Subject: Robot arms for our braiding and handling cells

Dear all,

We run nine plants that make composite and body parts for cars, and our own fitters keep the machines going. We need a six-axis industrial robot arm on its own pedestal, about 400 a year. We buy the control cabinets separately.

It must carry 200 kg at the tool flange and reach at least 2.1 m from its upright axis to the wrist centre. The three main axes should turn at 75 degrees a second or more and the wrist's three at 90. The arm must swing through at least 330 degrees about its upright axis and return to a point within ±0.2 mm. Our tools fit ISO 9409-1 with a 160 mm circle and six M10 threads.

The first job is to draw foam cores through a braiding ring, and we need to know the force on the tool. A core is 1.4 m wide, weighs 2.5 kg and has a 20 mm socket at one end. The braid pulls with up to 100 N.

The feet must stand within a 1.3 m square, and the arm's own foot 360 mm above the floor, to suit our braiders. The whole may weigh 1.9 t. The air is full of fibre dust and we hose down, so IP65. Each robot gets 400 V and 7.5 kW.

Any motor must come out without splitting the joint that it drives, and the wrist must come off as one unit. Cables should last five years in two shifts. If the power fails, every axis must hold its load. If the control fails at full speed, the main axes must come to rest at the end of their travel, at the cost of a few cheap parts.

We aim at 45,000 euros each. I understand that you machine, weld, bend and paint in house, and buy forgings, mouldings, castings of all kinds, gears, heat treatment and printed parts.

Regards,
Head of plant engineering

**Design reasoning**

## What 200 kg at full stretch does

I choose 1,050 mm from shoulder to elbow and 1,000 mm from elbow to wrist, with the shoulder 350 mm out from the upright axis A1. That gives 2,400 mm of reach, and the flange lies 230 mm further.

- Shoulder (A2): the payload alone brings 200 × 9.81 × 2.28 m = 4,470 N m. With the arm's own weight I estimate 8,740 N m.
- Elbow (A3): about 3,320 N m.
- A1's bearings: about 11,200 N m of tilt at rest and 25,400 at A2's peak.

## Five choices that shape the arm

| Question | Chosen | Rejected, and why |
|---|---|---|
| Weight on A2 | gas-loaded pulling cylinder behind the shoulder | drive alone: 97 % of a 9,000 N m reducer at rest, and 8,740 × 1.36 rad/s / 0.8 = 15 kW to lift at full speed |
| Wrist motors | behind the elbow, with three concentric shafts | in the wrist: 33 kg moved 1.28 m forward adds 410 N m to A3, which has 400 to spare |
| Corner from A4 to A5 | two belts with a quarter turn | two more matched bevel pairs in grease: dearer, and not changed through a cover |
| End of A1's travel | buffer on a loose ring, dragged along | the same buffer fixed to the base: this dog meets it 28° each side of its middle, which leaves 304° |
| Pedestal | welded plate | iron casting: a large pattern for a plain box |

## Balancing the shoulder

The cylinder pulls between a pin on the column, 715 mm from A2, and one on the link arm, 210 mm from A2. With the link arm upright its line passes through A2 and gives no moment. With the arm level the pins are 745 mm apart and it pulls 27.1 kN: 27.1 × 715 × 210 / 745 = 5,460 N m. At rest the drive then bears at most about 3,520 N m in any pose, and lifting at full speed takes 3,520 × 1.36 / 0.8 = 6.0 kW.

## Six axes against their drives

| Axis | Needed at rest, N m | Rated / peak, N m | Tilt on main bearings, N m | Motor rpm at axis speed |
|---|---|---|---|---|
| A1, 78°/s | 0 | 5,640 / 14,100 | 25,400 of 28,000 | 3,055 of 3,500 |
| A2, 78°/s | 3,520 | 9,000 / 22,500 | 17,000 of 20,000 | 3,250 of 3,500 |
| A3, 78°/s | 3,320 | 3,720 / 9,300 | 1,500 at rest, of 7,050 | 2,870 of 3,500 |
| A4, 100°/s | 530 | 1,228 / 3,070 | 1,600 at rest, of 4,000 | 2,325 of 4,500 |
| A5, 110°/s | 540 | 1,225 / 3,060 | shared with a ball bearing in the other cheek | 3,850 of 4,500 |
| A6, 184°/s | 0, load centred | 1,225 / 3,060 | 120 at rest, of 3,430 | 4,320 of 4,500 |

Needs and tilts are estimates. Ratings are motor torque × ratio × 0.8, or the reducer's limit if that is lower. All six reducers are bought cycloidal units whose own bearings carry the joint, on A5 with the help of that ball bearing. A1's is chosen for its bearings: A2's size, with 20,000 N m, would be overloaded there. One motor type serves A1 and A3, and another the three wrist axes. That suits both the price and the fitters' store.

The wrist belts are 8M, 12 mm wide, on aramid cords. A5's brake pulls 24 × 1.5 / 0.0382 m = 940 N. I reckon with 1,330 N for a twisted belt at rest, which its maker has to confirm.

## Running past half a turn, and stopping

A dog under the column pushes the buffer round until it meets one of two pairs of cast ribs, 2° past ±185°. The dog passes between the ribs, so both press about the buffer's axis and the ring only guides it. At 86°/s, which A1's motor would allow, the payload would bring ½ × 200 × (2.63 × 1.5)² = 1,560 J, and I estimate another 2,000 J from the arm and the motor's rotor. That is slightly more than the 3,500 J that the buffer takes at 160 kN. The inverters therefore hold A1 to A3 to 78°/s, which leaves A1's buffer 3,560 × (78 / 86)² = 2,930 J.

A2, A3 and A5 have buffers too; those of A2 and A3 must also catch the falling arm. A2's are 110 mm tall. One gets ½ × 200 × (2.28 × 1.36)² = 960 J from the payload and, as I estimate, another 2,800 J from the rotor, the arm and the fall, and takes 4,200 J; at 90 mm, like A1's, it would be about at its limit. A3's are 80 mm tall. One gets ½ × 200 × (1.23 × 1.36)² = 280 J from the payload and, as I estimate, another 1,330 J from the rotor, the arm and the fall, and takes 1,800 J; at 40 mm it would get 1,210 J and take only 900 J. The taller buffers cost A2 10° of travel and A3 28°, which leaves them 132 and 240°. A2 gives up 5° at each end, so its range ends 5° above level, for 4 mm of reach. A full-speed hit there can press the buffer by 66 mm and carry the link arm 14° past level. The balancer's pins are then 793 mm apart, and its stroke allows 800. With all 10° taken at the back it would be 19° and 809 mm, and the piston would strike its gland before the buffer had stopped the arm.

## Iron up to the elbow, aluminium beyond it

Base, column and link arm are ductile iron, which is stiff and cheap, and their weight lies near A1 and A2. Ahead of the elbow every kilogram counts against A3, so those castings are aluminium.

| Pieces | Material | Process at 400 a year | What it asks of the shape |
|---|---|---|---|
| Base, column, link arm | ductile iron | sand casting, milling | draft, 3 mm of stock on machined faces |
| Forearm, wrist castings, boxes | aluminium A356 | sand casting, machining | openings for cores, walls from 6 mm |
| Pedestal | mild steel S235 | laser or plasma cutting, welding | seat milled after welding |
| A1 stop: ring, shoe, cap / dog | S355 / 42CrMo4 | laser / plasma, milling | flat outlines |
| Cable tray | stainless 304 | laser, bending, polishing | one thickness |
| Drum round the cable loop | ABS | thermoforming | sloped wall, two halves |
| Shafts, splined sleeves | 42CrMo4 | turning, grinding or broaching | room for the tools to run out |
| Caps, bearing cartridges, stem | aluminium 6061 | turning | seats cut in one chucking |
| Tool flange / core rod | 42CrMo4 | turning / bending | ISO face / round bar |

## Holding and feeling the core

A bought six-axis sensor for 2,500 N and 400 N m sits on the flange. Beyond it a stem holds a bent 20 mm rod that fits the core's socket. The pull at the core's far side gives 100 N × 1.4 m = 140 N m. With the core's weight I take 160 N m, or 204 MPa in the solid rod. Across one of its two M6 holes in the socket it is up to about 415 MPa, before the notch. The rod's life under repeated pulls has to be worked out there before release; if it falls short, the holes move deeper into the socket. At the sensor, about 250 mm further back, it is some 200 N m.

## Cables that stop at the elbow

Two boxes at the rear of the base take power and data. The harness crosses A1 in a rolling loop inside the drum, follows the link arm, loops over the elbow and ends at the forearm's motors. The wrist has no wires inside; the force sensor's lead is clipped to the tool and goes straight on to the cell. A board in the data box converts the six resolvers' signals, so one data cable goes to the cabinet.

## Building it and taking it apart

The column, with A1's reducer, goes onto the base, and both go onto the pedestal. A2's reducer, the link arm, A2's motor and the balancer follow, then the forearm and its motors. The wrist is built on a bench and slides on over two guide pins; 20 screws hold it.

Each motor comes off its own flange. A3's brings its shaft and pinion out past a waist in the A4 shaft. The arm must be propped first, because the brake leaves with the motor. On A1 to A3 the oil is drained as needed, and on A2 the balancer's pressure is let off.

## Check against the brief

| Target | Verdict |
|---|---|
| 200 kg at the flange | met by estimate; A3 has 400 N m left, which a load centred 200 mm further out uses up |
| Reach 2.1 m | met, 2.4 m |
| 75 and 90°/s | met, slowest 78 and 100 |
| Swing 330° | met, 370° |
| ±0.2 mm | to be tested |
| ISO 9409-1, 160 mm | met, six M10 on a 160 mm circle |
| Core, 100 N, force known | force met, about 200 of the sensor's 400 N m; the rod's life at its holes is not shown yet |
| Feet in 1.3 m square | met, 1.11 by 1.15 m; the connection boxes reach further back than the feet |
| Arm's foot at 360 mm | met, top plate's seat at 331 + 29 mm |
| 1.9 t | met by estimate, about 1.62 t |
| IP65 | to be tested |
| 400 V, 7.5 kW | to be tested over a real cycle; the motors together can draw more, so the controller caps their total at 7.5 kW, which slows some lifts; the cabinet's maker gets this setting and the 78°/s |
| Motors and wrist removable | met, each motor by its own flange screws and the wrist by its 20 |
| Cables, five years | not met as drawn; to be tested with thinner cables |
| Holding without power | A1 to A3 met: A2's brake gives 110 × 250 = 27,500 N m against 8,740 with the gas lost, A3's 65 × 221 = 14,400 against 3,320, and A1 has no weight to hold; wrist to be tested with its belts |
| Stopping at full speed | to be tested at 78°/s, with 200 kg at full stretch and without the brakes; by estimate A1's buffer gets 2,930 of its 3,500 J, A2's 3,760 of 4,200 and A3's 1,610 of 1,800 |
| 45,000 euros | not costed; served by iron castings, shared motors, belts at the wrist's corner and the welded pedestal; reducers, motors and castings have to be quoted |

Weak spots:

- A1's cable loop is laid on a 112 mm radius, but at its worst angle it may flex as on about 70, where 98 is usual. The elbow's loop is near 91. Both need a life test, and the motors of A1 and A3 need single-core cables like A2's: the thickest cable is then 9 mm and asks for 7.5 × 9 = 68 mm. That is too near the estimated 70, so the loop's worst bend has to be worked out exactly. Their plugs grow.
- A torn belt, at the motors or in the wrist, frees its axis, and the load can drop. The cell's fence must keep people away from it, and whoever goes inside stays clear of the load or props it first. The hazard stays open: the plants have yet to say whether that is enough, and if not, A4 to A6 need brakes beyond their belts.
- The controller must hold A2's drive and balancer together to 22,500 N m, or A1's bearings are overloaded. The cabinet's maker needs this limit too. Even with it they are within a tenth of their 28,000 N m, so that sum must be redone with weighed parts.
- A change of 20 K moves the balancer's pull by about 7 %, and its moment about A2 by up to 380 N m; A2's drive then bears up to 3,900 of its 9,000 N m.
- After a full-speed hit on A1, buffer, dog and screws are renewed.
- The first castings need sectioning or an X-ray at their thick places.

## Cables still to be changed

The model that follows still has the thick cables to the motors of A1 and A3. What has to be worked out is the larger plugs, and how the motor box's grommet, the clamps and A1's loop take 18 motor cables instead of ten. The first arm can go on trial without it, but the model must have it before release, and the cables' life test needs it.

design.py (build123d, millimetres) builds the pieces and their assembly, and ends with product, the parts list, where each made piece names the folder of its shop programs. Its other words: bodies: what moves as one, the first standing still; joins: how the copies of a body hold; joints: a tree, each at 0 in the pose drawn; stops: copies that meet at the end of a range; loops: pins that close a linkage; couples: gears, screws, belts and cables; followers: pushed along until they touch; order: each copy with the way it comes from, and how far; show: about six seconds of the product at work; stands: false if it is held, hung or bolted down; mounted: what a wall, door or bench holds; pushed: stays until it is moved on; yearly: how many are made in a year; spec: the ratings, loads, sizes and flows of such a product; drives: what moves each axis; tools: tool points with their payload; unit: two parts of one bought reducer or screw; harnesses: wires and cables with their ends, holds and runs, cut to length. Part 1 of 6:

FILE: design.py
"""Six-axis industrial robot for 200 kg, on its pedestal, carrying a force sensor and a braiding core."""
import functools
import math
from bisect import bisect
from collections import namedtuple
from itertools import accumulate

from build123d import *


# ---------------------------------------------------------------- kinds of size
# A feature's plane lies on the finished face, and its z points out of the metal.
Holes = namedtuple("Holes", "plane spots d depth kind", defaults=["drill"])  # kind: drill, ream, tap, or port (fine thread)
Seat = namedtuple("Seat", "plane d inner high spots lead", defaults=[((0, 0),), 0])  # a milled ring from inner to d, cleared so high; lead: the chamfer at its top
Keyway = namedtuple("Keyway", "d at")  # on a shaft of diameter d, its middle at this place along it
Bearing = namedtuple("Bearing", "name bore d wide grams")
Ring = namedtuple("Ring", "circle count thread")
Reducer = namedtuple("Reducer", "name ratio grams body bore carrier pack flange flange_from flange_to pilot length mouth centre pinion case_ring carrier_ring post_step grip output_seal case_seal motor", defaults=[None])  # seals: bores of its O-rings; motor: the one on its case
Motor = namedtuple("Motor", "name grams torque amps flange body long cap cap_long pilot circle thread shaft shaft_long stator rotor stack socket plug wire cable")  # plug: its thread; wire: mm2; cable: across (on A2, of each phase's)
Belt = namedtuple("Belt", "name cords pitch wide back cord_line deep floor flank")  # deep, floor and flank: of its pulleys' grooves
Pulley = namedtuple("Pulley", "teeth belt flanges hubs bore")  # hubs and bore: (diameter, from, to) about the belt's middle
Buffer = namedtuple("Buffer", "d high thread stud grams rating")
Splines = namedtuple("Splines", "teeth long sleeve")


def ring(circle, count, start=0.0):
    """Places evenly spaced on a pitch circle."""
    return [polar(circle / 2, start + 360 * k / count) for k in range(count)]


def polar(radius, degrees):
    return radius * math.cos(math.radians(degrees)), radius * math.sin(math.radians(degrees))


def back(plane, offset=0.0):
    """The plane so far along, looking the other way."""
    return Plane(plane.offset(offset).origin, plane.x_dir, -plane.z_dir)


def case_spots(size):
    """A reducer's counterbored flange holes."""
    return ring(size.case_ring.circle, size.case_ring.count, 180 / size.case_ring.count)


def carrier_spots(size):
    """A reducer's output holes: a group in each of the carrier's three posts."""
    circle, count, _ = size.carrier_ring
    return [polar(circle / 2, post + (k - (count / 3 - 1) / 2) * size.post_step) for post in (0, 120, 240) for k in range(count // 3)]


def motor_spots(size):
    return ring(size.circle, 4, 45)


def pair(pitch):
    return [(-pitch / 2, 0), (pitch / 2, 0)]


def corners(long, wide):
    return [(i * long / 2, j * wide / 2) for i in (-1, 1) for j in (-1, 1)]


def gauge_hole(gauge):
    return Holes(gauge, CENTRE, 8, GAUGE_EAR + 2.5, "tap")


def notch(gauge):
    """The cone that a zeroing cartridge's feeler finds in the next link."""
    return Holes(gauge.offset(-GAUGE_REACH), CENTRE, 6, 1)


def holder_holes(gauge):
    return Holes(gauge.offset(-GAUGE_EAR), GAUGE_SCREWS, 5, 10, "tap")


def pivot_threads(clevis):
    return Holes(clevis.offset(PIVOT_SEAT), PIVOT_SCREWS, 6, 14, "tap")


CENTRE = [(0, 0)]
STOCK = 3  # on cast faces that are machined
PLAY = 0.06  # on the diameter of pilots and running fits
TIGHT, CUP_SEAT = 0.01, 0.02  # shafts are ground to m5, the seats of their needle cups to N6
BOND = 0.03  # G7: the ball bearings' outer rings are set in retaining compound
LEAD, SEAT_LEAD = 0.8, 2  # lead-in chamfers: turned, and milled from 1 above a cast face
DRAFT = 1.5
EDGE_BREAK = 0.5  # on the open edges of plates and flanges
CAST_BREAK = 0.35  # where a milled face runs out in a casting's skin; it is cut, and drawn only on the belt cover's notches
GASKET_SHEET, GASKET_THICK = 1, 0.8  # flat rubber: as cut, and squeezed
SPONGE_SHEET, SPONGE_THICK = 3, 2  # closed-cell EPDM sponge, likewise
PITCH = {3: 0.5, 4: 0.7, 5: 0.8, 6: 1, 8: 1.25, 10: 1.5, 12: 1.75, 16: 2, 20: 2.5, 24: 3}  # ISO 261
CLEAR = {3: 3.4, 4: 4.5, 5: 5.5, 6: 6.6, 8: 9, 10: 11, 12: 13.5, 16: 17.5, 20: 22, 24: 26}  # ISO 273
CAP_HEAD = {3: (5.5, 2.5), 4: (7, 3), 5: (8.5, 4), 6: (10, 5), 8: (13, 6), 10: (16, 8), 12: (18, 10), 16: (24, 14)}  # ISO 4762: head, key
HEX_HEAD = {16: (24, 10), 20: (30, 12.5), 24: (36, 15)}  # ISO 4017: flats, height
WASHER = {20: (21, 37, 3), 24: (25, 44, 4)}  # ISO 7089
LOCK_WASHER = (6.4, 11, 0.7)  # DIN 6798
KEY = {17: (5, 5, 3), 24: (8, 7, 4), 30: (8, 5, 3.1), 32: (10, 8, 5), 35: (8, 5, 3.1), 38: (10, 8, 5), 45: (8, 5, 3.1)}  # DIN 6885, flat on tubes: wide, high, depth in the shaft
KEY_LONG, KEY_ROOM, CLIP_PLAY = 20, 0.3, 0.05
CIRCLIP = {17: (16.2, 1, 22), 25: (23.9, 1.2, 31), 30: (28.6, 1.5, 37), 35: (33, 1.5, 42), 45: (42.5, 1.75, 53)}  # DIN 471: groove, thickness, outside

# ---------------------------------------------------------------- axes
PEDESTAL_HIGH = 360
SHOULDER_OUT, SHOULDER_UP, LINK_LONG, FOREARM_LONG, FOREARM_DROP, FLANGE_OUT = 350, 750, 1050, 1000, 45, 230
POSE = dict(A1=-45, A2=-87, A3=108, A4=78, A5=72, A6=0)  # A1 from the base's front, A2 from level, A3 from stretched
RANGE = dict(A1=(-185, 185), A2=(-137, -5), A3=(-106, 134), A4=(-350, 350), A5=(-125, 125), A6=(-350, 350))
SPEED = dict(A1=78, A2=78, A3=78, A4=100, A5=110, A6=184)  # the inverters hold the main axes to what their buffers can stop
BASE = Pos(0, 0, PEDESTAL_HIGH)
COLUMN = BASE * Rot(0, 0, POSE["A1"] - 90)  # x forward, y to the robot's left
LINK = COLUMN * Pos(SHOULDER_OUT, 0, SHOULDER_UP) * Rot(0, POSE["A2"] + 90, 0)  # z along the link arm
ARM = LINK * Pos(0, 0, LINK_LONG) * Rot(0, POSE["A3"] - 90, 0)  # x along the forearm
FORK = ARM * Pos(FOREARM_LONG, 0, -FOREARM_DROP) * Rot(POSE["A4"], 0, 0)  # at the wrist centre, y along A5
HEAD = FORK * Rot(0, POSE["A5"], 0)  # x along A6
ALONG_X, ALONG_Y = Plane.YZ, Plane((0, 0, 0), (1, 0, 0), (0, 1, 0))
SHOULDER = Plane((SHOULDER_OUT, 0, SHOULDER_UP), (1, 0, 0), (0, 1, 0))  # A2 in the column
ELBOW = Plane((0, 0, LINK_LONG), (1, 0, 0), (0, 1, 0))  # A3 in the link arm
SHAFTS = Plane((0, 0, -FOREARM_DROP), (0, 1, 0), (1, 0, 0))  # A4 in the forearm
# The robot is zeroed with the link arm upright, the forearm level and the other axes at 0: there each cartridge faces its notch.
GAUGE_EAR, GAUGE_REACH, FEELER_LONG = 12, 18, 16  # from a cartridge's seat: through its ear, to the next link, to its feeler's tip at rest
GAUGE_SCREWS, GAUGE_WIDE = [(-80, 0), (-96, 0)], 18  # the holders of A4 and A6

# ---------------------------------------------------------------- bought drive units
# A reducer's z runs from its output face toward its motor. Grams are those of case, carrier, disc, crank, main bearing and pinion;
# a motor's those of housing, stator, rotor, brake, resolver and bearing.
# A1 to A3 run in oil. The wrist's reducers run in grease, which the sealed bearings between its shafts keep from the belts.
SHOULDER_MOTOR = Motor("AC servo motor 11 kW, 48 N m at stall, 3500 rpm, 400 V, with brake 110 N m, resolver, winding thermistor and oil-tight shaft seal", (8600, 14800, 12000, 3600, 380, 220), 48, 29, 220, 200, 224, 140, 35, 200, 235, 12, 38, 58, 186, 132, 124, 25, 40, 10, 8.4)
MAIN_MOTOR = Motor("AC servo motor 6.5 kW, 30 N m at stall, 3500 rpm, 400 V, with brake 65 N m, resolver, winding thermistor and oil-tight shaft seal", (6200, 10200, 7600, 2500, 320, 160), 30, 18, 192, 176, 210, 124, 45, 180, 215, 12, 32, 58, 160, 110, 110, 26, 23, 4, 13)
WRIST_MOTOR = Motor("AC servo motor 3 kW, 11 N m at stall, 4500 rpm, 400 V, with brake 24 N m, resolver, winding thermistor and slotted flange", (3300, 3100, 3100, 1100, 150, 90), 11, 8.5, 126, 126, 148, 96, 27, 110, 130, 8, 24, 50, 104, 70, 76, 42, 23, 1.5, 9)
SHOULDER_GEAR = Reducer("cycloidal reducer size 900, ratio 250, 9000 N m, main bearings 20000 N m", 250, (42000, 33500, 7700, 2600, 2600, 500), 328, 302, 270, 160, 384, 102, 170, 310, 182, 200, 64, 52, Ring(356, 24, 12), Ring(196, 18, 16), 15, 42, 140, 204, SHOULDER_MOTOR)
# A1's bearings take all the tilt: 11200 N m at rest, stretched out with the payload, and 25400 at the peak torque that the controller allows A2's drive and balancer together.
MAIN_GEAR = Reducer("cycloidal reducer size 1200, ratio 235, 12000 N m, main bearings 28000 N m", 235, (48500, 44500, 10600, 3500, 3300, 400), 340, 314, 278, 200, 400, 122, 190, 340, 222, 180, 64, 45, Ring(372, 24, 12), Ring(218, 18, 16), 15, 42, 160, 184, MAIN_MOTOR)
ELBOW_GEAR = Reducer("cycloidal reducer size 380, ratio 221, 3720 N m, main bearings 7050 N m", 221, (18900, 11200, 2700, 800, 950, 490), 245, 222, 196, 108, 296, 65, 113, 230, 121, 62, 56, 45, Ring(270, 16, 12), Ring(156, 18, 12), 15, 35, 120, 0)
ROLL_GEAR = Reducer("hollow cycloidal reducer size 160, ratio 93, 1600 N m, main bearings 4000 N m", 93, (4700, 5600, 1280, 330, 480, 220), 200, 188, 172, 80, 240, 8, 32, 200, 80, 0, 62, 57, Ring(220, 16, 8), Ring(134, 9, 12), 18, 10, 155, 202)
WRIST_GEAR = Reducer("cycloidal reducer size 125, ratio 141, 1225 N m, main bearings 3430 N m", 141, (3200, 3600, 800, 300, 320, 110), 168, 156, 140, 72, 204, 8, 30, 168, 72, 0, 47, 30, Ring(186, 16, 8), Ring(118, 15, 8), 17, 13.5, 90, 169)
OIL_PORTS = {MAIN_GEAR: [Plane((-120, 0, MAIN_GEAR.length))],  # to fill and vent; A2 and A3 have one above and one to drain below
             **{size: [Plane((0, side * (size.flange / 2 - 1), size.pack - 10), z_dir=(0, side, 0)) for side in (-1, 1)] for size in (SHOULDER_GEAR, ELBOW_GEAR)}}
CARRIER_PIN = [polar(WRIST_GEAR.carrier_ring.circle / 2, 47)]  # the wrist reducers' dowel hole
PULL_THREAD = Holes(back(Plane.XY), CENTRE, 6, 10, "tap")  # in that dowel's outer end, ISO 8735
MOTOR_FLANGE, MOTOR_COLLAR, SOCKET_APART, SOCKET_LONG = 14, 4, 46, 30
MOTOR_SEALS, MOTOR_SEAL_WIDE, MOTOR_SEAL_SEAT = {MAIN_MOTOR: 52, SHOULDER_MOTOR: 60}, 7, 4  # a lip seal in the flange keeps a reducer's oil from the motor's bearing and brake
STRAIGHT_APART, STRAIGHT_AT = 64, 125  # A2's sockets are straight and lie within its flange's circle, 16 inside the barrel's lip; they look back into the upright
SHIELD_SCREWS = corners(176, 34)  # the two pairs of heads on the back of A2's motor
CORD, CORD_GROOVE, CORD_SUNK, MOTOR_THREAD = 2.5, 3.3, 1.9, 19  # O-rings are squeezed 24%, and fill 78% of their grooves; the motor screws' holes are blind
EFFICIENCY, OVERLOAD = 0.8, 2.5
B6003, B6005, B6006, B6009, B6010 = Bearing("6003", 17, 35, 10, 39), Bearing("6005", 25, 47, 12, 80), Bearing("6006", 30, 55, 13, 116), Bearing("6009", 45, 75, 16, 245), Bearing("6010", 50, 80, 16, 260)
B3206 = Bearing("3206, double row angular contact", 30, 62, 23.8, 290)
HK17, HK30, HK35 = Bearing("HK1714 RS", 17, 23, 14, 14), Bearing("HK3020 2RS", 30, 37, 20, 39), Bearing("HK3520 2RS", 35, 42, 20, 45)
HK45 = Bearing("HK4520", 45, 52, 20, 56)
PINION_LONG, PINION_FLOOR, SUN_LONG = 64, 8, 30
# A3's pinion is far from its motor: it runs in a needle bearing in a hub of the reducer's case, just before its seal.
ELBOW_PINION, INPUT_HUB, INPUT_BORE, INPUT_NEEDLES = 80, (78, ELBOW_GEAR.length, 140), [(HK45.d - CUP_SEAT, ELBOW_GEAR.pack, 132), (ELBOW_GEAR.mouth, 132, 140)], 110
MOTOR_BELT = Belt("AT5", "steel", 5, 25, 1.5, 0.61, 1.1, 2.7, 25)  # ISO 17396
# The wrist belts are narrow and on aramid cords, for their quarter turns: over 11.5 and 9.3 widths these stretch the edges by 0.23% (A5) and 0.36% (A6).
# Straight, such a belt bears 1250 N at 4300 rpm and 2000 N at rest; twisted, a third less. The peak torque pulls 710, the brake 940.
WRIST_BELT = Belt("8M", "aramid", 8, 12, 2.2, 0.69, 3.4, 3, 18)  # ISO 13050; its round grooves are drawn with straight flanks
SMALL_TEETH, LARGE_TEETH, WRIST_TEETH, ROLLER_TEETH = 36, 54, 30, 18  # a wrist belt's two pulleys are equal, so it meets its rollers square
BELT_PLAY, PULLEY_FLANGE, FLANGE_OVER = 1, 1.5, 4
BEVEL_MODULE, BEVEL_TEETH, BEVEL_FRONT, BEVEL_BACK, BEVEL_HUB = 3, 26, 28, 50, 44
LARGE_BUFFER = Buffer(80, 90, 12, 16, 1050, "steel-capped, 3500 J at 160 kN")
SHOULDER_BUFFER = LARGE_BUFFER._replace(high=110, grams=1170, rating="steel-capped, 4200 J at 160 kN")
ELBOW_BUFFER = Buffer(63, 80, 12, 16, 540, "steel-capped, 1800 J at 95 kN")
WRIST_BUFFER = Buffer(40, 15, 8, 10, 45, "90 Shore A")
CLAMP_RISE, CLAMP_PITCH, CLAMP_LONG, CLAMP_WIDE = 33, 66, 86, 30  # DIN 3015-1, size 6
CLAMP_BORES = dict(large=40, medium=29, small=23)

# ---------------------------------------------------------------- pedestal
FOOT_SIDE, FOOT_THICK, FOOT_SPOTS = 360, 20, corners(750, 790)
ANCHORS_SHORT, ANCHORS_LONG = [(-147, 90), (35, 90)], [(145, 55), (145, -140)]  # on the foot plate at +x, +y
ANCHOR_SHORT, ANCHOR_LONG = 45, 85
ANCHOR_HOLES = Holes(Plane.XY.offset(FOOT_THICK / 2), ANCHORS_SHORT + ANCHORS_LONG, CLEAR[20], FOOT_THICK + 2)
TOP_WIDE, TOP_DEEP, TOP_PLATE, TOP_THICK = 936, 880, 30, 29
TOP_SEAT, TOP_STRIP = Seat(Plane.XY.offset(TOP_THICK), 820, 650, TOP_PLATE - TOP_THICK), (430, 345)  # milled flat for the base and its shelf after welding: wide, from y
TOP_DRAINS = Holes(Plane.XY.offset(TOP_PLATE), ring(400, 4), 10, TOP_PLATE + 2)
TOP_OPENING = 300  # under the A1 screws
TOP_BREAK = 1.5  # wide enough to clean up a plasma-cut edge
WALL_THICK, WALLS_WIDE, WALLS_DEEP, WALL_LOW, WALL_GAP = 15, 910, 866, 4, 380
WALL_TOP = PEDESTAL_HIGH - TOP_THICK
WELD_LAND = 8  # the front walls stand so far past the side walls, for the fillet
FRONT_FREE, SIDE_FREE = [(-1, 0, 0), (1, 0, 0), (0, -1, 0)], [(0, -1, 0)]  # the walls' sides that no weld covers
RIB_APART = 430  # two inner walls
EARTH_BOLT = (385, 300)  # from the side wall's middle, and from the floor
BOLT_POCKETS, BOLT_RADIUS, BOLT_SPREAD = (40, 140, 220, 320), 368, 8
BASE_BOLTS = [polar(BOLT_RADIUS, a + s) for a in BOLT_POCKETS for s in (-BOLT_SPREAD, BOLT_SPREAD)]
BASE_PINS, PIN_SUNK, PIN_LONG = [polar(BOLT_RADIUS, a) for a in BOLT_POCKETS[::-2]], 18, 120  # the long one guides the robot down; the other is a diamond pin
TOP_HOLES = [Holes(Plane.XY.offset(TOP_THICK), BASE_BOLTS, 24, 36, "tap"), Holes(Plane.XY.offset(TOP_THICK), BASE_PINS, 15.97, PIN_SUNK, "ream")]

# ---------------------------------------------------------------- base and drum; outlines are (diameter, height, edge radius)
BASE_RIM, BASE_FLOOR, BOLT_SEAT, POCKET_RADIUS, POCKET_HALF = 120, 24, 36, 340, 13
A1_GEAR = Plane.XY.offset(160)
BASE_OUTLINE = [(0, -STOCK), (810, -STOCK), (808, 24, 6), (794, 30, 6), (780, BASE_RIM, 5), (764, BASE_RIM), (754, 142, 2), (734, 142, 3), (726, BASE_FLOOR, 14),
                (350, BASE_FLOOR, 20), (318, 165, 5), (268, 165), (267, 163), (0, 163)]
BASE_HOLLOW = [(0, -STOCK), (664, -STOCK), (660, 3), (303, 3, 6), (272, 123, 12), (0, 123)]
# A1's cable loop leans on a cast wall as it rolls, which keeps its bend round: the wall's (radius, height), where it begins, and its arc
RIB_HIGH = 242  # the casting stands on this wall and on the stop's outer ribs while its foot is milled
LOOP_GUIDE, GUIDE_FROM, GUIDE_ARC = [(280, 20), (330, 20), (324, RIB_HIGH, 2), (316, RIB_HIGH, 3), (311, BASE_FLOOR - 1, 28), (280, BASE_FLOOR - 1)], 124, 211
SHELF_WIDE, SHELF_END, SHELF_TOP = 420, 650, 22  # carries the connection boxes
FRONT_BOSS, BOSS_FACE = [(-34, 0), (34, 0), (30, 82, 29), (-30, 82, 29)], Plane(Rot(0, 0, 4) * Pos(0, -401, 20) * Rot(87, 0, 0))  # on the rim; it runs down to the foot, for the mould
BOX_WIDE, BOX_LONG, BOX_HIGH, BOX_WALL, BOX_FLOOR, BOX_ENTRY = 190, 230, 125, 6, 10, 53
MOTOR_BOX, DATA_BOX = (Plane((x, 527, SHELF_TOP + GASKET_THICK)) for x in (100, -100))
BASE_CLAMP = Plane((288, 0, 32))
DRUM_LOW, DRUM_HIGH, DRUM_TOP, DRUM_MOUTH, DRUM_THICK, DRUM_BEND = 764.4, 677, 312, 644, 5.3, 6
DRUM_HOLE, DRUM_SLEEVE = 8.5, [(6.4, -5.4), (8, -5.4), (8, 0), (16, 0), (16, 1), (6.4, 1)]  # its screws clamp steel sleeves, not the plastic
DRUM_SEAM = 2  # it comes off in halves, for the cable loop
DRUM_SLOPE = math.degrees(math.atan((DRUM_LOW - DRUM_HIGH) / 2 / (DRUM_TOP - BASE_RIM)))
DRUM_SCREWS = [Plane(Rot(0, 0, a) * Pos(DRUM_LOW / 2, 0, BASE_RIM) * Rot(0, 90 - DRUM_SLOPE, 0) * Pos(-11, 0, DRUM_THICK)) for a in (-60, -20, 20, 60, 120, 160, 200, 240)]
BOX_FIXING, LID_SCREWS, LID_THICK, ENTRY_D = corners(110, 180), corners(BOX_WIDE - 26, BOX_LONG - 26), 6, 50
BOX_RIM, LID_STOP = Plane.XY.offset(BOX_HIGH - SPONGE_THICK), 9  # a lid is screwed down on four stops that stand out of the rim; its sponge bows it by 0.1
GROMMET, GROMMET_LONG, EARTH_WIRE, RESOLVER_CABLE = Plane((0, 10 - BOX_LONG / 2, BOX_ENTRY), (1, 0, 0), (0, -1, 0)), 56, 4.2, 5.4
# The cables from the power socket: axis, contacts of the motor's plug, across, place in the grommet. A2's phases are single cables, which bend as the A1 loop needs
MOTOR_LEADS = [(1, "123456", MAIN_MOTOR.cable, (-15, 6.5)),
               (2, "1", SHOULDER_MOTOR.cable, (-3, 2)), (2, "2", SHOULDER_MOTOR.cable, (7, 0)), (2, "6", SHOULDER_MOTOR.cable, (0.5, -8)), (2, "3", 6.1, (-9, -6)), (2, "45", 5, (9.5, -13)),
               (3, "123456", MAIN_MOTOR.cable, (-3.5, 16)), *((axis, "123456", WRIST_MOTOR.cable, spot) for axis, spot in ((4, (9.5, 15.5)), (5, (17.5, 6)), (6, (17.5, -5.5))))]
GROMMETS = {  # a hole for each cable, which seals its jacket and earths its bared screen to the box
    "Motor grommet": [*(lead[2:] for lead in MOTOR_LEADS), *((EARTH_WIRE, polar(19.5, angle)) for angle in (198, 226, 254))],
    "Data grommet": [(RESOLVER_CABLE, polar(9, angle)) for angle in (180, 240, 120, 300, 60, 0)]}
BOX_FACE = Plane((0, BOX_LONG / 2 + 2, 78), (1, 0, 0), (0, 1, 0))  # the pad for the cabinet's cable
POWER_WINDOW, POWER_SCREWS, DATA_WINDOW, DATA_SCREWS = (108, 36, 6), corners(130, 32), 20, corners(28.3, 28.3)  # heavy-duty size 24 B; M23 flange socket
# Each motor has a module of the socket, with its phases on the power contacts and its brake on two auxiliaries; its earth goes to the rail on the socket's frame.
MODULE_PITCH, MODULE_PINS = 16, {"1": (-3, -12), "2": (-3, -4), "6": (-3, 4), "4": (4, -8), "5": (4, 0)}  # by the contacts of the motor's plug
INSERT_DEEP, EARTH_RAIL, RAIL_AT, RAIL_DEEP, EARTH_STUD = 18, (100, 7), 13, 26, (65, 0)
BOARD_WIDE, BOARD_LONG, BOARD_THICK, BOARD_HOLES, STANDOFF_HIGH = 150, 90, 1.6, [(x, y) for x in (-70, 0, 70) for y in (-40, 40)], 10
BOARD = Plane((0, 42, BOX_FLOOR + STANDOFF_HIGH))  # in the data box
RESOLVER_PLUGS, DATA_PLUG = (-55, -35, -15, 15, 35, 55), (58, 26)
RESOLVER_NETS, DATA_NETS = ("EXC+", "EXC-", "SIN{}+", "SIN{}-", "COS{}+", "COS{}-", "TEMP{}", "GND"), ("+24V", "GND", "TX+", "TX-", "RX+", "RX-")
BASE_DRAINS = Holes(back(Plane.XY, -STOCK), ring(420, 2, 55), 10, 40)
# A1's trailing stop: the dog under the column drags a buffer on a loose ring against one of two pairs of ribs, 2 degrees past the range.
# The dog passes between the ribs of a pair, so that it and they bear on the buffer's two steel plates about its axis, and the ring takes no load
TRAIL_ANGLE, TRAIL_RADIUS, TRAIL_BORE, TRAIL_RING, TRAIL_LOW, TRAIL_THICK, SHOE_THICK = 80, 215, 298, 340, 155, 12, 20
TRAIL_HALF, DOG_LEAD = LARGE_BUFFER.high / 2 + SHOE_THICK, 28  # the dog meets the buffer so many degrees before the ring's middle
TRAIL_TRAVEL = RANGE["A1"][1] + 2 - 180 + DOG_LEAD
TRAIL = Plane(Rot(0, 0, TRAIL_ANGLE) * Pos(0, 0, TRAIL_LOW))
SHOE = Plane((TRAIL_RADIUS, -TRAIL_HALF, LARGE_BUFFER.d / 2), (1, 0, 0), (0, 1, 0))  # on the ring
SHOE_HOLE = Holes(Plane.XY.offset(SHOE_THICK), CENTRE, LARGE_BUFFER.thread, SHOE_THICK + 4, "tap")
STOP_ENDS = {side: Plane(Rot(0, 0, TRAIL_ANGLE + side * TRAIL_TRAVEL)) for side in (1, -1)}
STOP_RIBS = [(176, 200, 135, 225), (246, 265, 140, RIB_HIGH), (188, 256, 92, 164), (150, 186, 132, TRAIL_LOW - 2)]  # inner, outer and their two webs: radii, how far they reach, top
RIB_FACE, RIB_STOCK = (158, 276, TRAIL_LOW - 2), 1.5  # the buffer's seats are milled: from and to, and down to this height
DOG = Plane(Rot(0, 0, TRAIL_ANGLE - 90))  # in the column; the dog meets the ribs when the robot looks backward
DOG_RADIUS, DOG_THICK, DOG_LONG, DOG_TIP, DOG_SEAT, DOG_TOP = 220, 30, 222, 170, 270, A1_GEAR.origin.Z + MAIN_GEAR.flange_to
DOG_HOLES = Holes(back(Plane.XY, DOG_SEAT), [(DOG_RADIUS, y) for y in (-96, -68, 68, 96)], CLEAR[16], DOG_TOP - DOG_SEAT + 2)
DOG_HEEL, HEEL_HIGH = 20, 30  # the buffer thrusts the slanted tooth away from A1, so the dog stands on a heel
DOG_CHAMFER, HEEL_RADIUS = DOG_HEEL + 8, 258  # where the cable loop passes its corners and its heel, which is round about A1
# A tray carries the loop's upper leg over the stop; its ends are bent down
TRAY, TRAY_THICK, TRAY_RADII, TRAY_HALF, TRAY_TAIL = Plane(Rot(0, 0, TRAIL_ANGLE) * Pos(0, 0, RIB_HIGH)), 4, (246, 265, 335), 30, 66
TRAY_LIP, LIP_FLAT, LIP_RADIUS, LIP_ANGLE, LIP_LONG = (278, 328), 10, 6, 30, 28
TRAY_SCREWS = [polar(sum(TRAY_RADII[:2]) / 2, side * angle) for side in (1, -1) for angle in (54, 63)]
GAUGE_RADIUS, GAUGE_HIGH, POST_D, POST_PIN = 399, 334, 16, (12, 20)  # A1's notch is in a post behind the drum
POST_HOLE = Holes(Plane((0, GAUGE_RADIUS, BASE_RIM)), CENTRE, POST_PIN[0], POST_PIN[1] + 2, "ream")
POST = [(POST_PIN[0] + 0.04, -POST_PIN[1], 0), (POST_D, 0, GAUGE_HIGH - GAUGE_REACH - BASE_RIM)]
POST_NOTCH = notch(Plane.XY.offset(GAUGE_HIGH - BASE_RIM))
BASE_SEATS = dict(
    top=[Seat(A1_GEAR, MAIN_GEAR.carrier, 0, 6), Seat(Plane.XY.offset(BOLT_SEAT), 48, 0, 4, BASE_BOLTS), Seat(TRAIL, TRAIL_RING, TRAIL_BORE, 11)],
    bottom=[Seat(back(Plane.XY, 126), 248, 182, 4)])
BASE_PLUG = Holes(Plane((*polar(162, 50), 141), z_dir=(*polar(1, 50), 0)), CENTRE, 16, 17, "port")  # A1's oil is drained here, behind a half of the drum
OIL_WAY = [Holes(A1_GEAR, CENTRE, 14, 25), Holes(BASE_PLUG.plane, CENTRE, 13.5, 159)]
BASE_HOLES = [Holes(A1_GEAR, carrier_spots(MAIN_GEAR), CLEAR[16], 38), *OIL_WAY, BASE_PLUG, Holes(back(Plane.XY), BASE_BOLTS, CLEAR[24], 40), Holes(back(Plane.XY), [(x, -y) for x, y in BASE_PINS], 16.03, BOLT_SEAT + 5, "ream"),
              POST_HOLE, Holes(BASE_CLAMP, pair(CLAMP_PITCH), 6, 14, "tap"), Holes(TRAY, TRAY_SCREWS, 6, 15, "tap"), *(Holes(p.offset(-DRUM_THICK), CENTRE, 6, 18, "tap") for p in DRUM_SCREWS),
              *(Holes(box, BOX_FIXING, 6, 14, "tap") for box in (MOTOR_BOX, DATA_BOX)),
              Holes(ALONG_Y.offset(392), [(box.origin.X, -box.origin.Z - BOX_ENTRY) for box in (MOTOR_BOX, DATA_BOX)], ENTRY_D, 45)]

# ---------------------------------------------------------------- balancer of A2
# A bought gas-loaded cylinder behind the shoulder pulls a clevis on the link arm toward one on the column. With the link arm upright its line passes through A2
BALANCER_PLANE, BALANCER_TILT, BALANCER_REACH, BALANCER_CRANK = Plane.XZ.offset(180), 14, 715, 210  # that line below level, and from A2 to the pins in column and link arm
COLUMN_CLEVIS = Plane(BALANCER_PLANE.location * Pos(SHOULDER_OUT, SHOULDER_UP) * Pos(*polar(BALANCER_REACH, 180 + BALANCER_TILT)))  # x forward, y up, z toward the pin's flange
LINK_CLEVIS = Plane(BALANCER_PLANE.location * Pos(*polar(BALANCER_CRANK, 180 + BALANCER_TILT)))
B22207, BALANCER_EYE, EYE_WIDE = Bearing("22207", 35, 72, 28, 520), 92, 26  # a sealed spherical roller bearing in each eye
BALANCER_BORE, BALANCER_ROD, BALANCER_SHUT, BALANCER_STROKE = 63, 28, 500, 300  # shut: from pin to pin; the stroke outlasts A2's buffers
BORE_FROM, PISTON_LONG, GLAND_LONG = 86, 36, 30
BORE_TO = BORE_FROM + PISTON_LONG + BALANCER_STROKE
BALANCER_TUBE = ([(78, 75, BORE_TO), (86, BORE_TO, BORE_TO + GLAND_LONG)], [(BALANCER_BORE, BORE_FROM, BORE_TO), (BALANCER_ROD + PLAY, BORE_TO, BORE_TO + GLAND_LONG)])
MANIFOLD, MANIFOLD_SIZE, OIL_PIPE = Plane((245, 112, 0), (0, 1, 0), (1, 0, 0)), 44, (16, 44)  # between the two accumulators; the pipe from the rod's side: across, above the axis
ACCUMULATOR = [(0, 0), (36, 0), (36, 34), (136, 34, 48), (136, 160, 48), (28, 160), (28, 176), (0, 176)]  # 1 l, with its gas valve
EAR_RADIUS, EAR_FROM, EAR_TO, EAR_ROOT, EAR_BOSS, CLEVIS_GAP = 45, 18, 47, 6, 56, B22207.wide + 0.4  # the bosses between the ears locate a bearing's inner ring
PIVOT_SEAT, PIVOT_RECESS, PIVOT_FLANGE, PIVOT_HEAD, PIVOT_SCREWS = EAR_TO - STOCK, 68, 66, 8, pair(52)
PIVOT = ([(B22207.bore - PLAY / 2, -EAR_TO, PIVOT_SEAT), (PIVOT_FLANGE, PIVOT_SEAT, PIVOT_SEAT + PIVOT_HEAD)], [])
PIVOT_HOLES = Holes(Plane.XY.offset(PIVOT_SEAT + PIVOT_HEAD), PIVOT_SCREWS, CLEAR[6], PIVOT_HEAD + 1)

# ---------------------------------------------------------------- column
DECK_TOP, DECK_UNDER, DECK_STEP, COLUMN_WALL, MOTOR_NICHE = 395, 374, 347, 17, 394
KEEL_UNDER = DECK_TOP + EAR_ROOT + 1  # where the balancer's keel bridges the deck's openings
DECK_OUTLINE = [(0, 322), (804, 322), (803, 331, 3), (716, 334, 6), (706, 345, 5), (644, DECK_STEP, 10), (636, DECK_TOP, 18), (0, DECK_TOP)]
DECK_HOLLOW = [(0, 322), (636, 322), (612, 334, 12), (608, DECK_UNDER, 6), (420, DECK_UNDER, 10), (412, 347), (334, 347), (334, KEEL_UNDER), (0, KEEL_UNDER)]
# the upright: height, x from and to, y from and to, fullness (outer, inner), y of the widest line
UPRIGHT = [(DECK_STEP - 1, -274, 265, 131, 307, (2.0, 6), 157), (430, -222, 278, 137, 314, (2.3, 6), 166), (520, -138, 345, 141, 338, (3, 6), 182),
           (620, -42, 432, 143, 360, (3.6, 7), 200), (750, 84, 470, 144, 368, (4, 7), 220), (885, 216, 420, 146, 356, (4, 7), 235)]
BARREL = [(0, 137), (398, 137, 5), (402, 300, 400), (392, 378, 36), (0, 378)]
BARREL_HOLLOW = [(0, 137), (302, 137), (302, 172), (366, 172, 14), (362, 358, 14), (304, 358), (304, 378, 7), (330, 378.5), (0, 378.5)]
LIP_PADS, TOP_PADS = [polar(166, angle) for angle in (245, 295)], [(SHOULDER_OUT, y) for y in (155, 345)]  # where the casting's feet were
TOP_PAD, TOP_PAD_HIGH = (56, 14, 5), 951
DECK_PADS, DECK_FLAT = ring(750, 3, 60), 400  # milled; with the feet they set A2 square to A1 in the machine
A2_FACE = -30
A2_GEAR = SHOULDER.offset(A2_FACE)
STOP_ANGLE, STOP_RADIUS, STOP_SPLAY, STOP_SEAT, STOP_Y = 138, 246, 21, 45, 45  # A2's buffer block, below and behind the axis; 160 kN bend it by 130 MPa
STOP_BLOCK, STOP_BACKING = [(206, 3), (288, 5)], (220, 192)  # its inside and outside, with their edge radii; the thick wall behind it: across, to y
A2_BUFFERS = [Plane(SHOULDER.location * Rot(0, 0, STOP_ANGLE + s * STOP_SPLAY) * Pos(STOP_RADIUS, -s * STOP_SEAT, STOP_Y) * Rot(-s * 90, 0, 0)) for s in (1, -1)]
LIFTING_EYES, EYE_HIGH, EYE_THICK = [(-265, 20), (290, -125)], 425, 24
CABLE_SLOT = (252, 218, 130, 60)  # radius, angle, long, wide
LOOP_CLAMPS = [Plane((*polar(256, angle), z), (*polar(1, angle), 0), (0, 0, -1)) for angle, z in ((110, 334), (168, 346))]  # under the deck; the first ends the loop
DECK_CLAMP = Plane((-30, -255, 402), (0, 1, 0), (0, 0, 1))
WINDOW_D, WINDOW = 72, Plane(Rot(0, 0, 68) * Pos(0, 0, 520) * Rot(0, 90, 0))  # the A2 motor's cables go in here
HATCH, HATCH_OPENING, HATCH_D, HATCH_THICK, HATCH_SCREWS = Plane((107, 250, 778), (0, 1, 0), (-1, 0, 1)), 110, 142, 2, ring(128, 4, 45)  # a hand reaches the A2 motor's plugs here
A1_GAUGE, A2_GAUGE = Plane((-GAUGE_RADIUS, 0, GAUGE_HIGH)), back(Plane(ALONG_Y.location * Rot(0, 0, 250) * Pos(215, 0, 56)))  # in column and link arm
A2_NOTCH = notch(Plane(Pos(SHOULDER.origin) * A2_GAUGE.location))
NOTCH_BOSS = [(-10, 0), (10, 0, 3), (12, -80, 20), (-20, -120), (-20, -68), (-10, -66)]  # the finger on top of the barrel, from its tip
FRONT_WEB = ([(24, 380), (24, 392), (105, 440, 90), (140, 545), (165, 545), (165, 380)], 236, 262)  # from the barrel down to the deck: y and z, x from and to
RATING_PAD = Plane(SHOULDER.location * Rot(0, 0, -73) * Pos(203, 0, 228) * Rot(0, 90, 0)), 140, 50  # on the barrel: place, long, wide
# The balancer's clevis, from its pin. The inner ear arches over the cable slot and runs on as a keel, which spreads the pull over the deck
OUTER_EAR, INNER_EAR = [(62, -246), (146, -246), (136, -176)], [(35, -246), (490, -246), (490, -168, 4), (400, -112, 120), (245, -108, 200), (80, -64, 40)]
EAR_WEB, KEEL_ARCH = [(76, -246), (95, -246), (42, -110), (38, -56, 8), (2, -56, 8)], (148, 96, 84)  # between the ears; the arch: its middle, long, twice its height
CLEVIS_CLAMPING = Holes(COLUMN_CLEVIS.offset(EAR_TO), [(24, -74)], 13, 2 * EAR_TO + 2)  # through ears and web; the casting is screwed down by it while A2's seat is milled
COLUMN_CLAMPING = [Holes(Plane.XY.offset(DECK_TOP), [(-235, 100), (265, -45), (120, -245), (282, 55), (-270, -60), (-100, -262)], 10, 30), *(Holes(ALONG_Y.offset(y + EYE_THICK / 2), [(x, -EYE_HIGH)], 13, 28) for x, y in LIFTING_EYES)]
COLUMN_SEATS = dict(
    bottom=[Seat(back(A1_GEAR, MAIN_GEAR.flange_to), 420, 320, 4), Seat(back(A1_GEAR, MAIN_GEAR.length + 2), MAIN_GEAR.pilot, 316, 35, lead=SEAT_LEAD),
            Seat(back(Plane.XY, 321), 40, 0, STOCK, [(x, -y) for x, y in DECK_PADS])],
    shoulder=[Seat(back(A2_GEAR, SHOULDER_GEAR.flange_to), 388, 290, 4), Seat(back(A2_GEAR, SHOULDER_GEAR.length + 2), SHOULDER_GEAR.pilot, 286, 15, lead=SEAT_LEAD)])
DOG_PAD, DOG_PAD_AT = (DOG_THICK + DOG_HEEL + 10, DOG_LONG + 4), DOG_RADIUS + DOG_HEEL / 2
COLUMN_EARTH = Holes(Plane((-62, -204, DECK_TOP), (-1, 0, 0), (0, 0, 1)), CENTRE, 6, 11, "tap")  # the wire leaves along x
COLUMN_HOLES = [COLUMN_EARTH, *(Holes(back(gear, size.flange_to), case_spots(size), 12, 23, "tap") for gear, size in ((A1_GEAR, MAIN_GEAR), (A2_GEAR, SHOULDER_GEAR))),
                Holes(back(DOG, DOG_TOP), DOG_HOLES.spots, 16, 32, "tap"), *(Holes(p, CENTRE, LARGE_BUFFER.thread, 20, "tap") for p in A2_BUFFERS),
                *(Holes(p, pair(CLAMP_PITCH), 6, 14, "tap") for p in (*LOOP_CLAMPS, DECK_CLAMP)), Holes(HATCH, HATCH_SCREWS, 6, 12, "tap"), gauge_hole(A1_GAUGE), A2_NOTCH, pivot_threads(COLUMN_CLEVIS)]

# ---------------------------------------------------------------- link arm
# along it: half width, the ribbed face and the back (both toward -y)
LINK_ROWS = [(-178, 55, 96, 140), (-130, 112, 96, 225), (-60, 142, 96, 325), (20, 146, 96, 392), (120, 128, 97, 432), (220, 113, 101, 434),
             (440, 102, 119, 398), (620, 94, 128, 362), (770, 90, 128, 336), (900, 89, 128, 312), (1040, 88, 128, 282)]
LINK_FULL, LINK_WALL, RIB_THICK, POCKET_FLOOR, POCKET_CORNER = 2.8, 13, 12, -200, 6
RIB_LINE = [(110, 78), (150, 48), (200, 22), (245, 6), (280, 0), (320, 6), (395, 26), (503, 47), (650, 50), (738, 39), (838, 25), (900, 22)]  # along, from the middle
SIDE_BAYS, MIDDLE_BAYS = (30, 338, 502, 652, 778, 884), [(146, 222), (338, 395), (395, 738), (738, 884)]
LOWER_HUB = [(0, -150), (270, -150), (280, -88, 30), (372, -36, 40), (380, 30, 4), (396, 30, 3), (396, 68), (0, 68)]
LOWER_BELL = [(0, -27), (264, -27), (264, -25), (338, -25, 4), (340, 68), (0, 68)]
UPPER_HUB = [(0, -264), (98, -264), (104, -256), (272, -256, 26), (296, -163, 4), (0, -163)]
UPPER_BELL = [(0, -222), (190, -222), (190, -220), (254, -220, 4), (256, -163), (308, -163), (312, -120), (0, -120)]
LOWER_WELL = [(0, -68), (240, -68, 6), (244, -270), (286, -304), (290, -460), (0, -460)]  # the way to the A2 screws
UPPER_WELL = [(0, -264), (98, -264), (104, -256), (196, -256), (204, -460), (0, -460)]
LINK_WINDOWS = [(150, 260, 104, -300), (900, 300, 94, -262)]  # middle, long, wide, depth: where the harness goes in and out
LINK_BEAD = (168, 262, 120, -422)  # the flat rim round the lower one
WELL_LIP = [(0, -205), (200, -205), (256, -262), (258, -460), (0, -460)]  # blunts the well's lower edge
A2_LUG, LUG_FROM, LUG_TO = [(172, 0), (266, 0, 4), (264, 36, 10), (176, 72), (160, 66)], -5, 68  # its face is radial; 160 kN bend it by 160 MPa
LINK_EAR = [(120, -60), (120, 128)]  # the foot of the balancer's clevis, from its pin
LUG_MIDDLE = STOP_ANGLE - 90 - sum(RANGE["A2"]) / 2
LUG_SPREAD = (RANGE["A2"][1] - RANGE["A2"][0]) / 2 + 40
A3_STOP_BELOW, A3_STOP_OUT, A3_STOP_Y, A3_STOP_TILT, A3_STOP_LONG = 185, 87, -152, 40, 36
A3_BUFFERS = [Plane(Pos(s * A3_STOP_OUT, A3_STOP_Y, LINK_LONG - A3_STOP_BELOW) * Rot(0, s * (90 - A3_STOP_TILT), 0)) for s in (1, -1)]
LINK_CLAMP = Plane((0, -312, 165), (1, 0, 0), (0, -1, 0))
ELBOW_CLAMP = Plane((0, -256, 820), (1, 0, 0), (0, -1, 0))
A2_OUT, A3_OUT = ALONG_Y.offset(A2_FACE), ELBOW.offset(-225)
A3_LUG_ANGLE = sum(RANGE["A3"]) / 2
A3_GAUGE = back(Plane(ELBOW.location * Rot(0, 0, -A3_LUG_ANGLE) * Pos(196, 0, -184)))  # it faces the end of the forearm's stop lug
A2_CARRIER = Holes(back(A2_OUT, -35), carrier_spots(SHOULDER_GEAR), CLEAR[16], 37)
A3_CARRIER = Holes(back(A3_OUT, -28), carrier_spots(ELBOW_GEAR), CLEAR[12], 30)
A2_PLUG, A3_PLUG = Holes(back(A2_OUT, -38), CENTRE, 16, 46, "port"), Holes(back(ELBOW, -264), [(0, 32)], 16, 47, "port")
LINK_SEATS = dict(inner=[Seat(A2_OUT, SHOULDER_GEAR.carrier, 90, 8), Seat(A3_OUT, ELBOW_GEAR.carrier, 90, 8)],
                  outer=[Seat(A2_CARRIER.plane, 224, 168, 4), Seat(A3_CARRIER.plane, 180, 132, 4)])
HUB_RELIEF = (110, 3)  # the hubs bear outside this diameter only
LINK_EARTH = Holes(Plane((0, POCKET_FLOOR - LINK_WALL, 888), (0, 0, -1), (0, -1, 0)), CENTRE, 6, 11, "tap")
LINK_HOLES = [LINK_EARTH, Holes(A2_OUT, A2_CARRIER.spots, CLEAR[16], 37), Holes(A3_OUT, A3_CARRIER.spots, CLEAR[12], 30), *(Holes(p, CENTRE, ELBOW_BUFFER.thread, 20, "tap") for p in A3_BUFFERS),
              *(Holes(p, pair(CLAMP_PITCH), 6, 14, "tap") for p in (LINK_CLAMP, ELBOW_CLAMP)), gauge_hole(A2_GAUGE), gauge_hole(A3_GAUGE), pivot_threads(LINK_CLEVIS)]

# ---------------------------------------------------------------- forearm
ARM_REAR, ARM_FRONT, ARM_WALL, BULKHEAD, FRONT_WALL = -190, 305, 13, (-122, -98), 276
# along it: half width, bottom, top, fullness
ARM_ROWS = [(ARM_REAR, 94, -272, 182, 5), (-125, 96, -260, 176, 4.6), (-50, 102, -214, 146, 3.4), (40, 109, -174, 104, 2.6), (130, 113, -162, 75, 2.2), (210, 113, -158, 69, 2), (290, 112, -157, 67, 2)]
ARM_FLANGE = [(0, 278), (232, 278), (240, 286, 3), (240, ARM_FRONT + STOCK), (0, ARM_FRONT + STOCK)]
ELBOW_BARREL = [(0, -115), (298, -115), (300, -78, 10), (274, -60, 20), (271, 0), (264, 120), (256, 183), (0, 183)]
ELBOW_HOLLOW = [(0, -115), (224, -115), (222, 152, 14), (90, 152), (90, 174), (174, 174), (174, 183), (0, 183)]
A3_GEAR, A3_MOTOR = ALONG_Y.offset(-225), ALONG_Y.offset(180)
GUSSET, GUSSET_TILT, GUSSET_THICK = [(40, 30), (292, 30), (292, 92), (135, 180), (40, 180)], 13, 24
GUSSET_PLANE = Plane(Pos(0, 0, -52) * Rot(0, GUSSET_TILT, 0))
A3_LUG, LUG_THICK = [(120, -50), (228, -50), (222, -166, 10), (176, -166, 8), (158, -110, 8), (120, -110)], 50
LUG_ROOT = [(120, -44), (224, -44, 8), (224, 42, 8), (120, 42)]  # it is wider up to the barrel's face
CORE_PORT, PORT_D, PORT_CAP = Plane((186, 116, -28), (1, 0, 0), (0, 1, 0)), 64, 84
ARM_CLAMP = Plane(Rot(0, 90 - A3_LUG_ANGLE, 0) * Pos(-70, -38, 225) * Rot(-45, 0, 22))  # on the stop lug; it aims the elbow's loop outward, which then twists more than it bends
A3_NOTCH = notch(Plane(Pos(-ELBOW.origin) * A3_GAUGE.location))
ARM_TIE = Plane((-136, 100, 127), (0, 0, 1), (0, 1, 0))
PLATE_THICK, MOTOR_APART, SPACER_LONG = 20, 149.3, 76
PLATE_WIDE, PLATE_UP, PLATE_DOWN, PLATE_CORNER = 184, 82, 228, 62
PLATE_SCREWS, PLATE_PINS = [(s * 78, z) for s in (-1, 1) for z in (-66, 66, 128)], [(78, -46), (-78, 97)]
BELT_ROOM, BELT_MOUTH = (128, 390, 56), (128, 265, 30, (0, -62.5))  # wide, high, corner; the plate covers its mouth

A4_BELT_X, A5_BELT_X, BELT_TAKE_UP = -140, -173, 2  # the belts' middles; their motors slide so far each way
PLATE = back(SHAFTS, ARM_REAR)  # the motor plate's inner face; its y points down
A5_FACE = ARM_REAR - PLATE_THICK
A4_FACE, A4_WALL, A4_STEP = A5_FACE + A4_BELT_X - A5_BELT_X, 17, PLATE_UP - FOREARM_DROP  # the A4 motor stands on the casting itself, as near to its belt as the A5 motor
A4_MOTOR, A5_MOTOR = (Plane((x, 0, z - FOREARM_DROP), (0, 0, -1), (-1, 0, 0)) for x, z in ((A4_FACE, MOTOR_APART), (A5_FACE, -MOTOR_APART)))
MOTOR_OPENING = WRIST_MOTOR.pilot + 2 * BELT_TAKE_UP
BELT_WINDOWS, BELT_WINDOW, WINDOW_CAP = [back(Plane((-148, -97, motor.origin.Z), (1, 0, 0), (0, 1, 0))) for motor in (A4_MOTOR, A5_MOTOR)], 40, 46  # to lay each belt on and to try its tension
A6_MOTOR = Plane((ARM_REAR - PLATE_THICK - SPACER_LONG, 0, -FOREARM_DROP), (0, 0, -1), (-1, 0, 0))
HOUSING_RING, HOUSING_PILOT, GUIDE_PINS = ring(214, 20, 9), 170, [polar(107, angle) for angle in (126, 234)]  # the pins take the wrist before its splines meet
SPACER_RING = ring(144, 4)
ARM_CLAMPING = [Holes(SHAFTS.offset(ARM_FRONT + STOCK), [(-36, -48), (36, -48)], 10, 36), Holes(back(SHAFTS, BULKHEAD[0]), [(-36, 48), (36, 48)], 10, 30),
                Holes(ALONG_Y.offset(174), pair(120), 8, 26)]  # drains
ARM_SEATS = dict(
    reducer=[Seat(back(A3_GEAR, 113), 304, 212, 4), Seat(back(A3_GEAR, 123), ELBOW_GEAR.pilot, 202, 11, lead=SEAT_LEAD), *(Seat(p.offset(-44), BELT_WINDOW, 0, 45) for p in BELT_WINDOWS)],
    motor=[Seat(A3_MOTOR, 264, 162, 4), Seat(A3_MOTOR.offset(-5), MAIN_MOTOR.pilot, 152, 6, lead=SEAT_LEAD), Seat(CORE_PORT.offset(-24), PORT_D, 36, 25)],
    front=[Seat(SHAFTS.offset(ARM_FRONT), 248, 152, 4), Seat(SHAFTS.offset(300), HOUSING_PILOT, 142, 6, lead=SEAT_LEAD), Seat(SHAFTS.offset(282), B6009.d + BOND, 48, 18, lead=SEAT_LEAD)],
    rear=[Seat(back(SHAFTS, -103.5), B6009.d + BOND, 48, 19.5, lead=SEAT_LEAD)])
ARM_PINS = [Holes(PLATE, PLATE_PINS, 7.97, 15, "ream"), Holes(SHAFTS.offset(ARM_FRONT), GUIDE_PINS, 7.97, 14, "ream")]
ARM_EARTH = Holes(Plane((0, A3_MOTOR.origin.Y, 112), (1, 0, 0), (0, 1, 0)), CENTRE, 6, 11, "tap")
ARM_FIXINGS = [Holes(Plane(at, (1, 0, 0), (0, 1, 0)), CENTRE, 8, 12, "tap") for at in ((108, 84, -132), (0, A3_MOTOR.origin.Y, -112))]  # for the user's fittings
ARM_HOLES = [ARM_EARTH, *ARM_FIXINGS, Holes(back(A3_GEAR, 113), case_spots(ELBOW_GEAR), 12, 28, "tap"), Holes(A3_MOTOR, motor_spots(MAIN_MOTOR), 12, MOTOR_THREAD, "tap"), Holes(SHAFTS.offset(ARM_FRONT), HOUSING_RING, 8, 18, "tap"),
             Holes(PLATE, PLATE_SCREWS, 8, 18, "tap"), Holes(A4_MOTOR, motor_spots(WRIST_MOTOR), 8, 20, "tap"), Holes(ARM_CLAMP, pair(CLAMP_PITCH), 6, 14, "tap"), Holes(ARM_TIE, pair(CLAMP_PITCH), 6, 14, "tap"), A3_NOTCH]
PLATE_HOLES = [Holes(Plane.XY.offset(PLATE_THICK), PLATE_SCREWS, CLEAR[8], 22), Holes(Plane.XY.offset(PLATE_THICK), SPACER_RING, 8, 23, "tap"),
               Holes(Plane((0, MOTOR_APART, PLATE_THICK)), motor_spots(WRIST_MOTOR), 8, 23, "tap")]
PLATE_DOWELS = Holes(Plane.XY.offset(PLATE_THICK), PLATE_PINS, 8.03, PLATE_THICK + 1, "ream")
PLATE_BORES = [(MOTOR_OPENING, (0, MOTOR_APART)), (48, (0, 0))]
PLATE_SEAT = Seat(Plane.XY.offset(2.9), B6006.d + BOND, 40, PLATE_THICK - 2.9, lead=LEAD)

# ---------------------------------------------------------------- wrist
FORK_REAR, BELT_CHEEK, GEAR_CHEEK, RIM_Y, COVER_TOP = -360, 95, -128, 154, 181
A4_GEAR = back(SHAFTS, FOREARM_LONG + FORK_REAR)
# along it: y from and to, half height, fullness
FORK_ROWS = [(-363, -98, 98, 98, 2), (-335, -102, 100, 98, 2), (-295, -128, 112, 98, 2.4), (-245, -158, 132, 97, 3.2), (-190, -172, 146, 94, 4.5), (-100, -174, 148, 90, 7), (-5, -174, 148, 86, 9)]
CHEEK_BOSS = 144
CHEEK_END = [(0, -176), (190, -176, 14), (194, -129), (CHEEK_BOSS, -129), (CHEEK_BOSS, -126), (0, -126)]
THROAT = [(120, -130), (-238, -130), (-147, 0, 70), (-238, 130), (120, 130)]  # x, z
CHEEK_BEVEL = (72, 107, 100)  # the nose clears the belt cheek when the buffer is pressed home: z from, and y and z to
A5_BUFFERS = [Plane(Rot(0, s * 35, 0) * Pos(-120, 0, -s * 152) * Rot(0, 90, 0)) for s in (1, -1)]
TUB_REAR, TUB_REAR_HALF, TUB_RADIUS, TUB_CORNER, TUB_WALL, TUB_FLOOR = -286, 72, 86, 42, 15, 106
PULLEY_ROOM = (-272, -200, -150, 59)  # x from and to, y from, half height
BELT_WAY = [(-202, -50), (-186, -18, 20), (-186, 18, 20), (-202, 50)]  # x, z: the belts slip over the inputs' free end here
NECK_HOLLOW = [(0, -363), (104, -363), (104, -323), (156, -321, 10), (178, -295, 8), (78, -295), (78, -260), (0, -260)]
COVER_SCREWS = [(x, s * z) for s in (-1, 1) for x, z in ((-250, 65), (-180, 69), (-120, 72), (-60, 75), (10, 78), (68, 39))] + [(-278, 0)]
BELT_X, BELT_Y = dict(A5=-261, A6=-216), dict(A5=161.5, A6=134.5)  # middles of the input and of the cross pulleys
ROLLER_SEAT, ROLLER_ROOM, AXLE_D, AXLE_LONG = 20, (58, 104), 10, 170
ROLLER_HUB = [(30, -25, -8.6), (ROLLER_SEAT, -8.6, 8.6), (26, 8.6, 10.4)]  # its clamp collar looks inward
ROLLER_THROW = 1.5  # from the roller's axis to its axle: turning the hubs sets the belt's length by 4 each way, and a set screw locks each
ROLLER_SCREW = Plane((ROLLER_THROW + AXLE_D / 2 + 8, 0, -17), (0, 1, 0), (1, 0, 0))
INPUT_FACE, INPUT_PILOT, INPUT_RING, INPUT_CORD = -292, 84, ring(98, 6, 30), -284  # the cartridge of the A5 and A6 inputs
A5_GEAR, A6_GEAR = ALONG_Y.offset(GEAR_CHEEK), back(ALONG_X, 202)
TRUNNION_PILOT = B6010.d + 4  # its bearing is pressed on at the bench and goes in with it, through the cheek
TRUNNION_RING, CAP_RING, CARTRIDGE_RING = ring(112, 4), ring(72, 3), ring(122, 4, 45)
A5_CARRIER = Holes(back(A5_GEAR, -24), carrier_spots(WRIST_GEAR), CLEAR[8], 28)
A5_PIN, PRESSURE_RING = Holes(A5_CARRIER.plane, [(x, -y) for x, y in CARRIER_PIN], 9.97, 25, "ream"), (100, 136, 5)  # a steel ring spreads the screws' load on the casting
FORK_PAD, PAD_HIGH = (-292, 70, 64), 104  # the pads on the neck: middle, long, wide
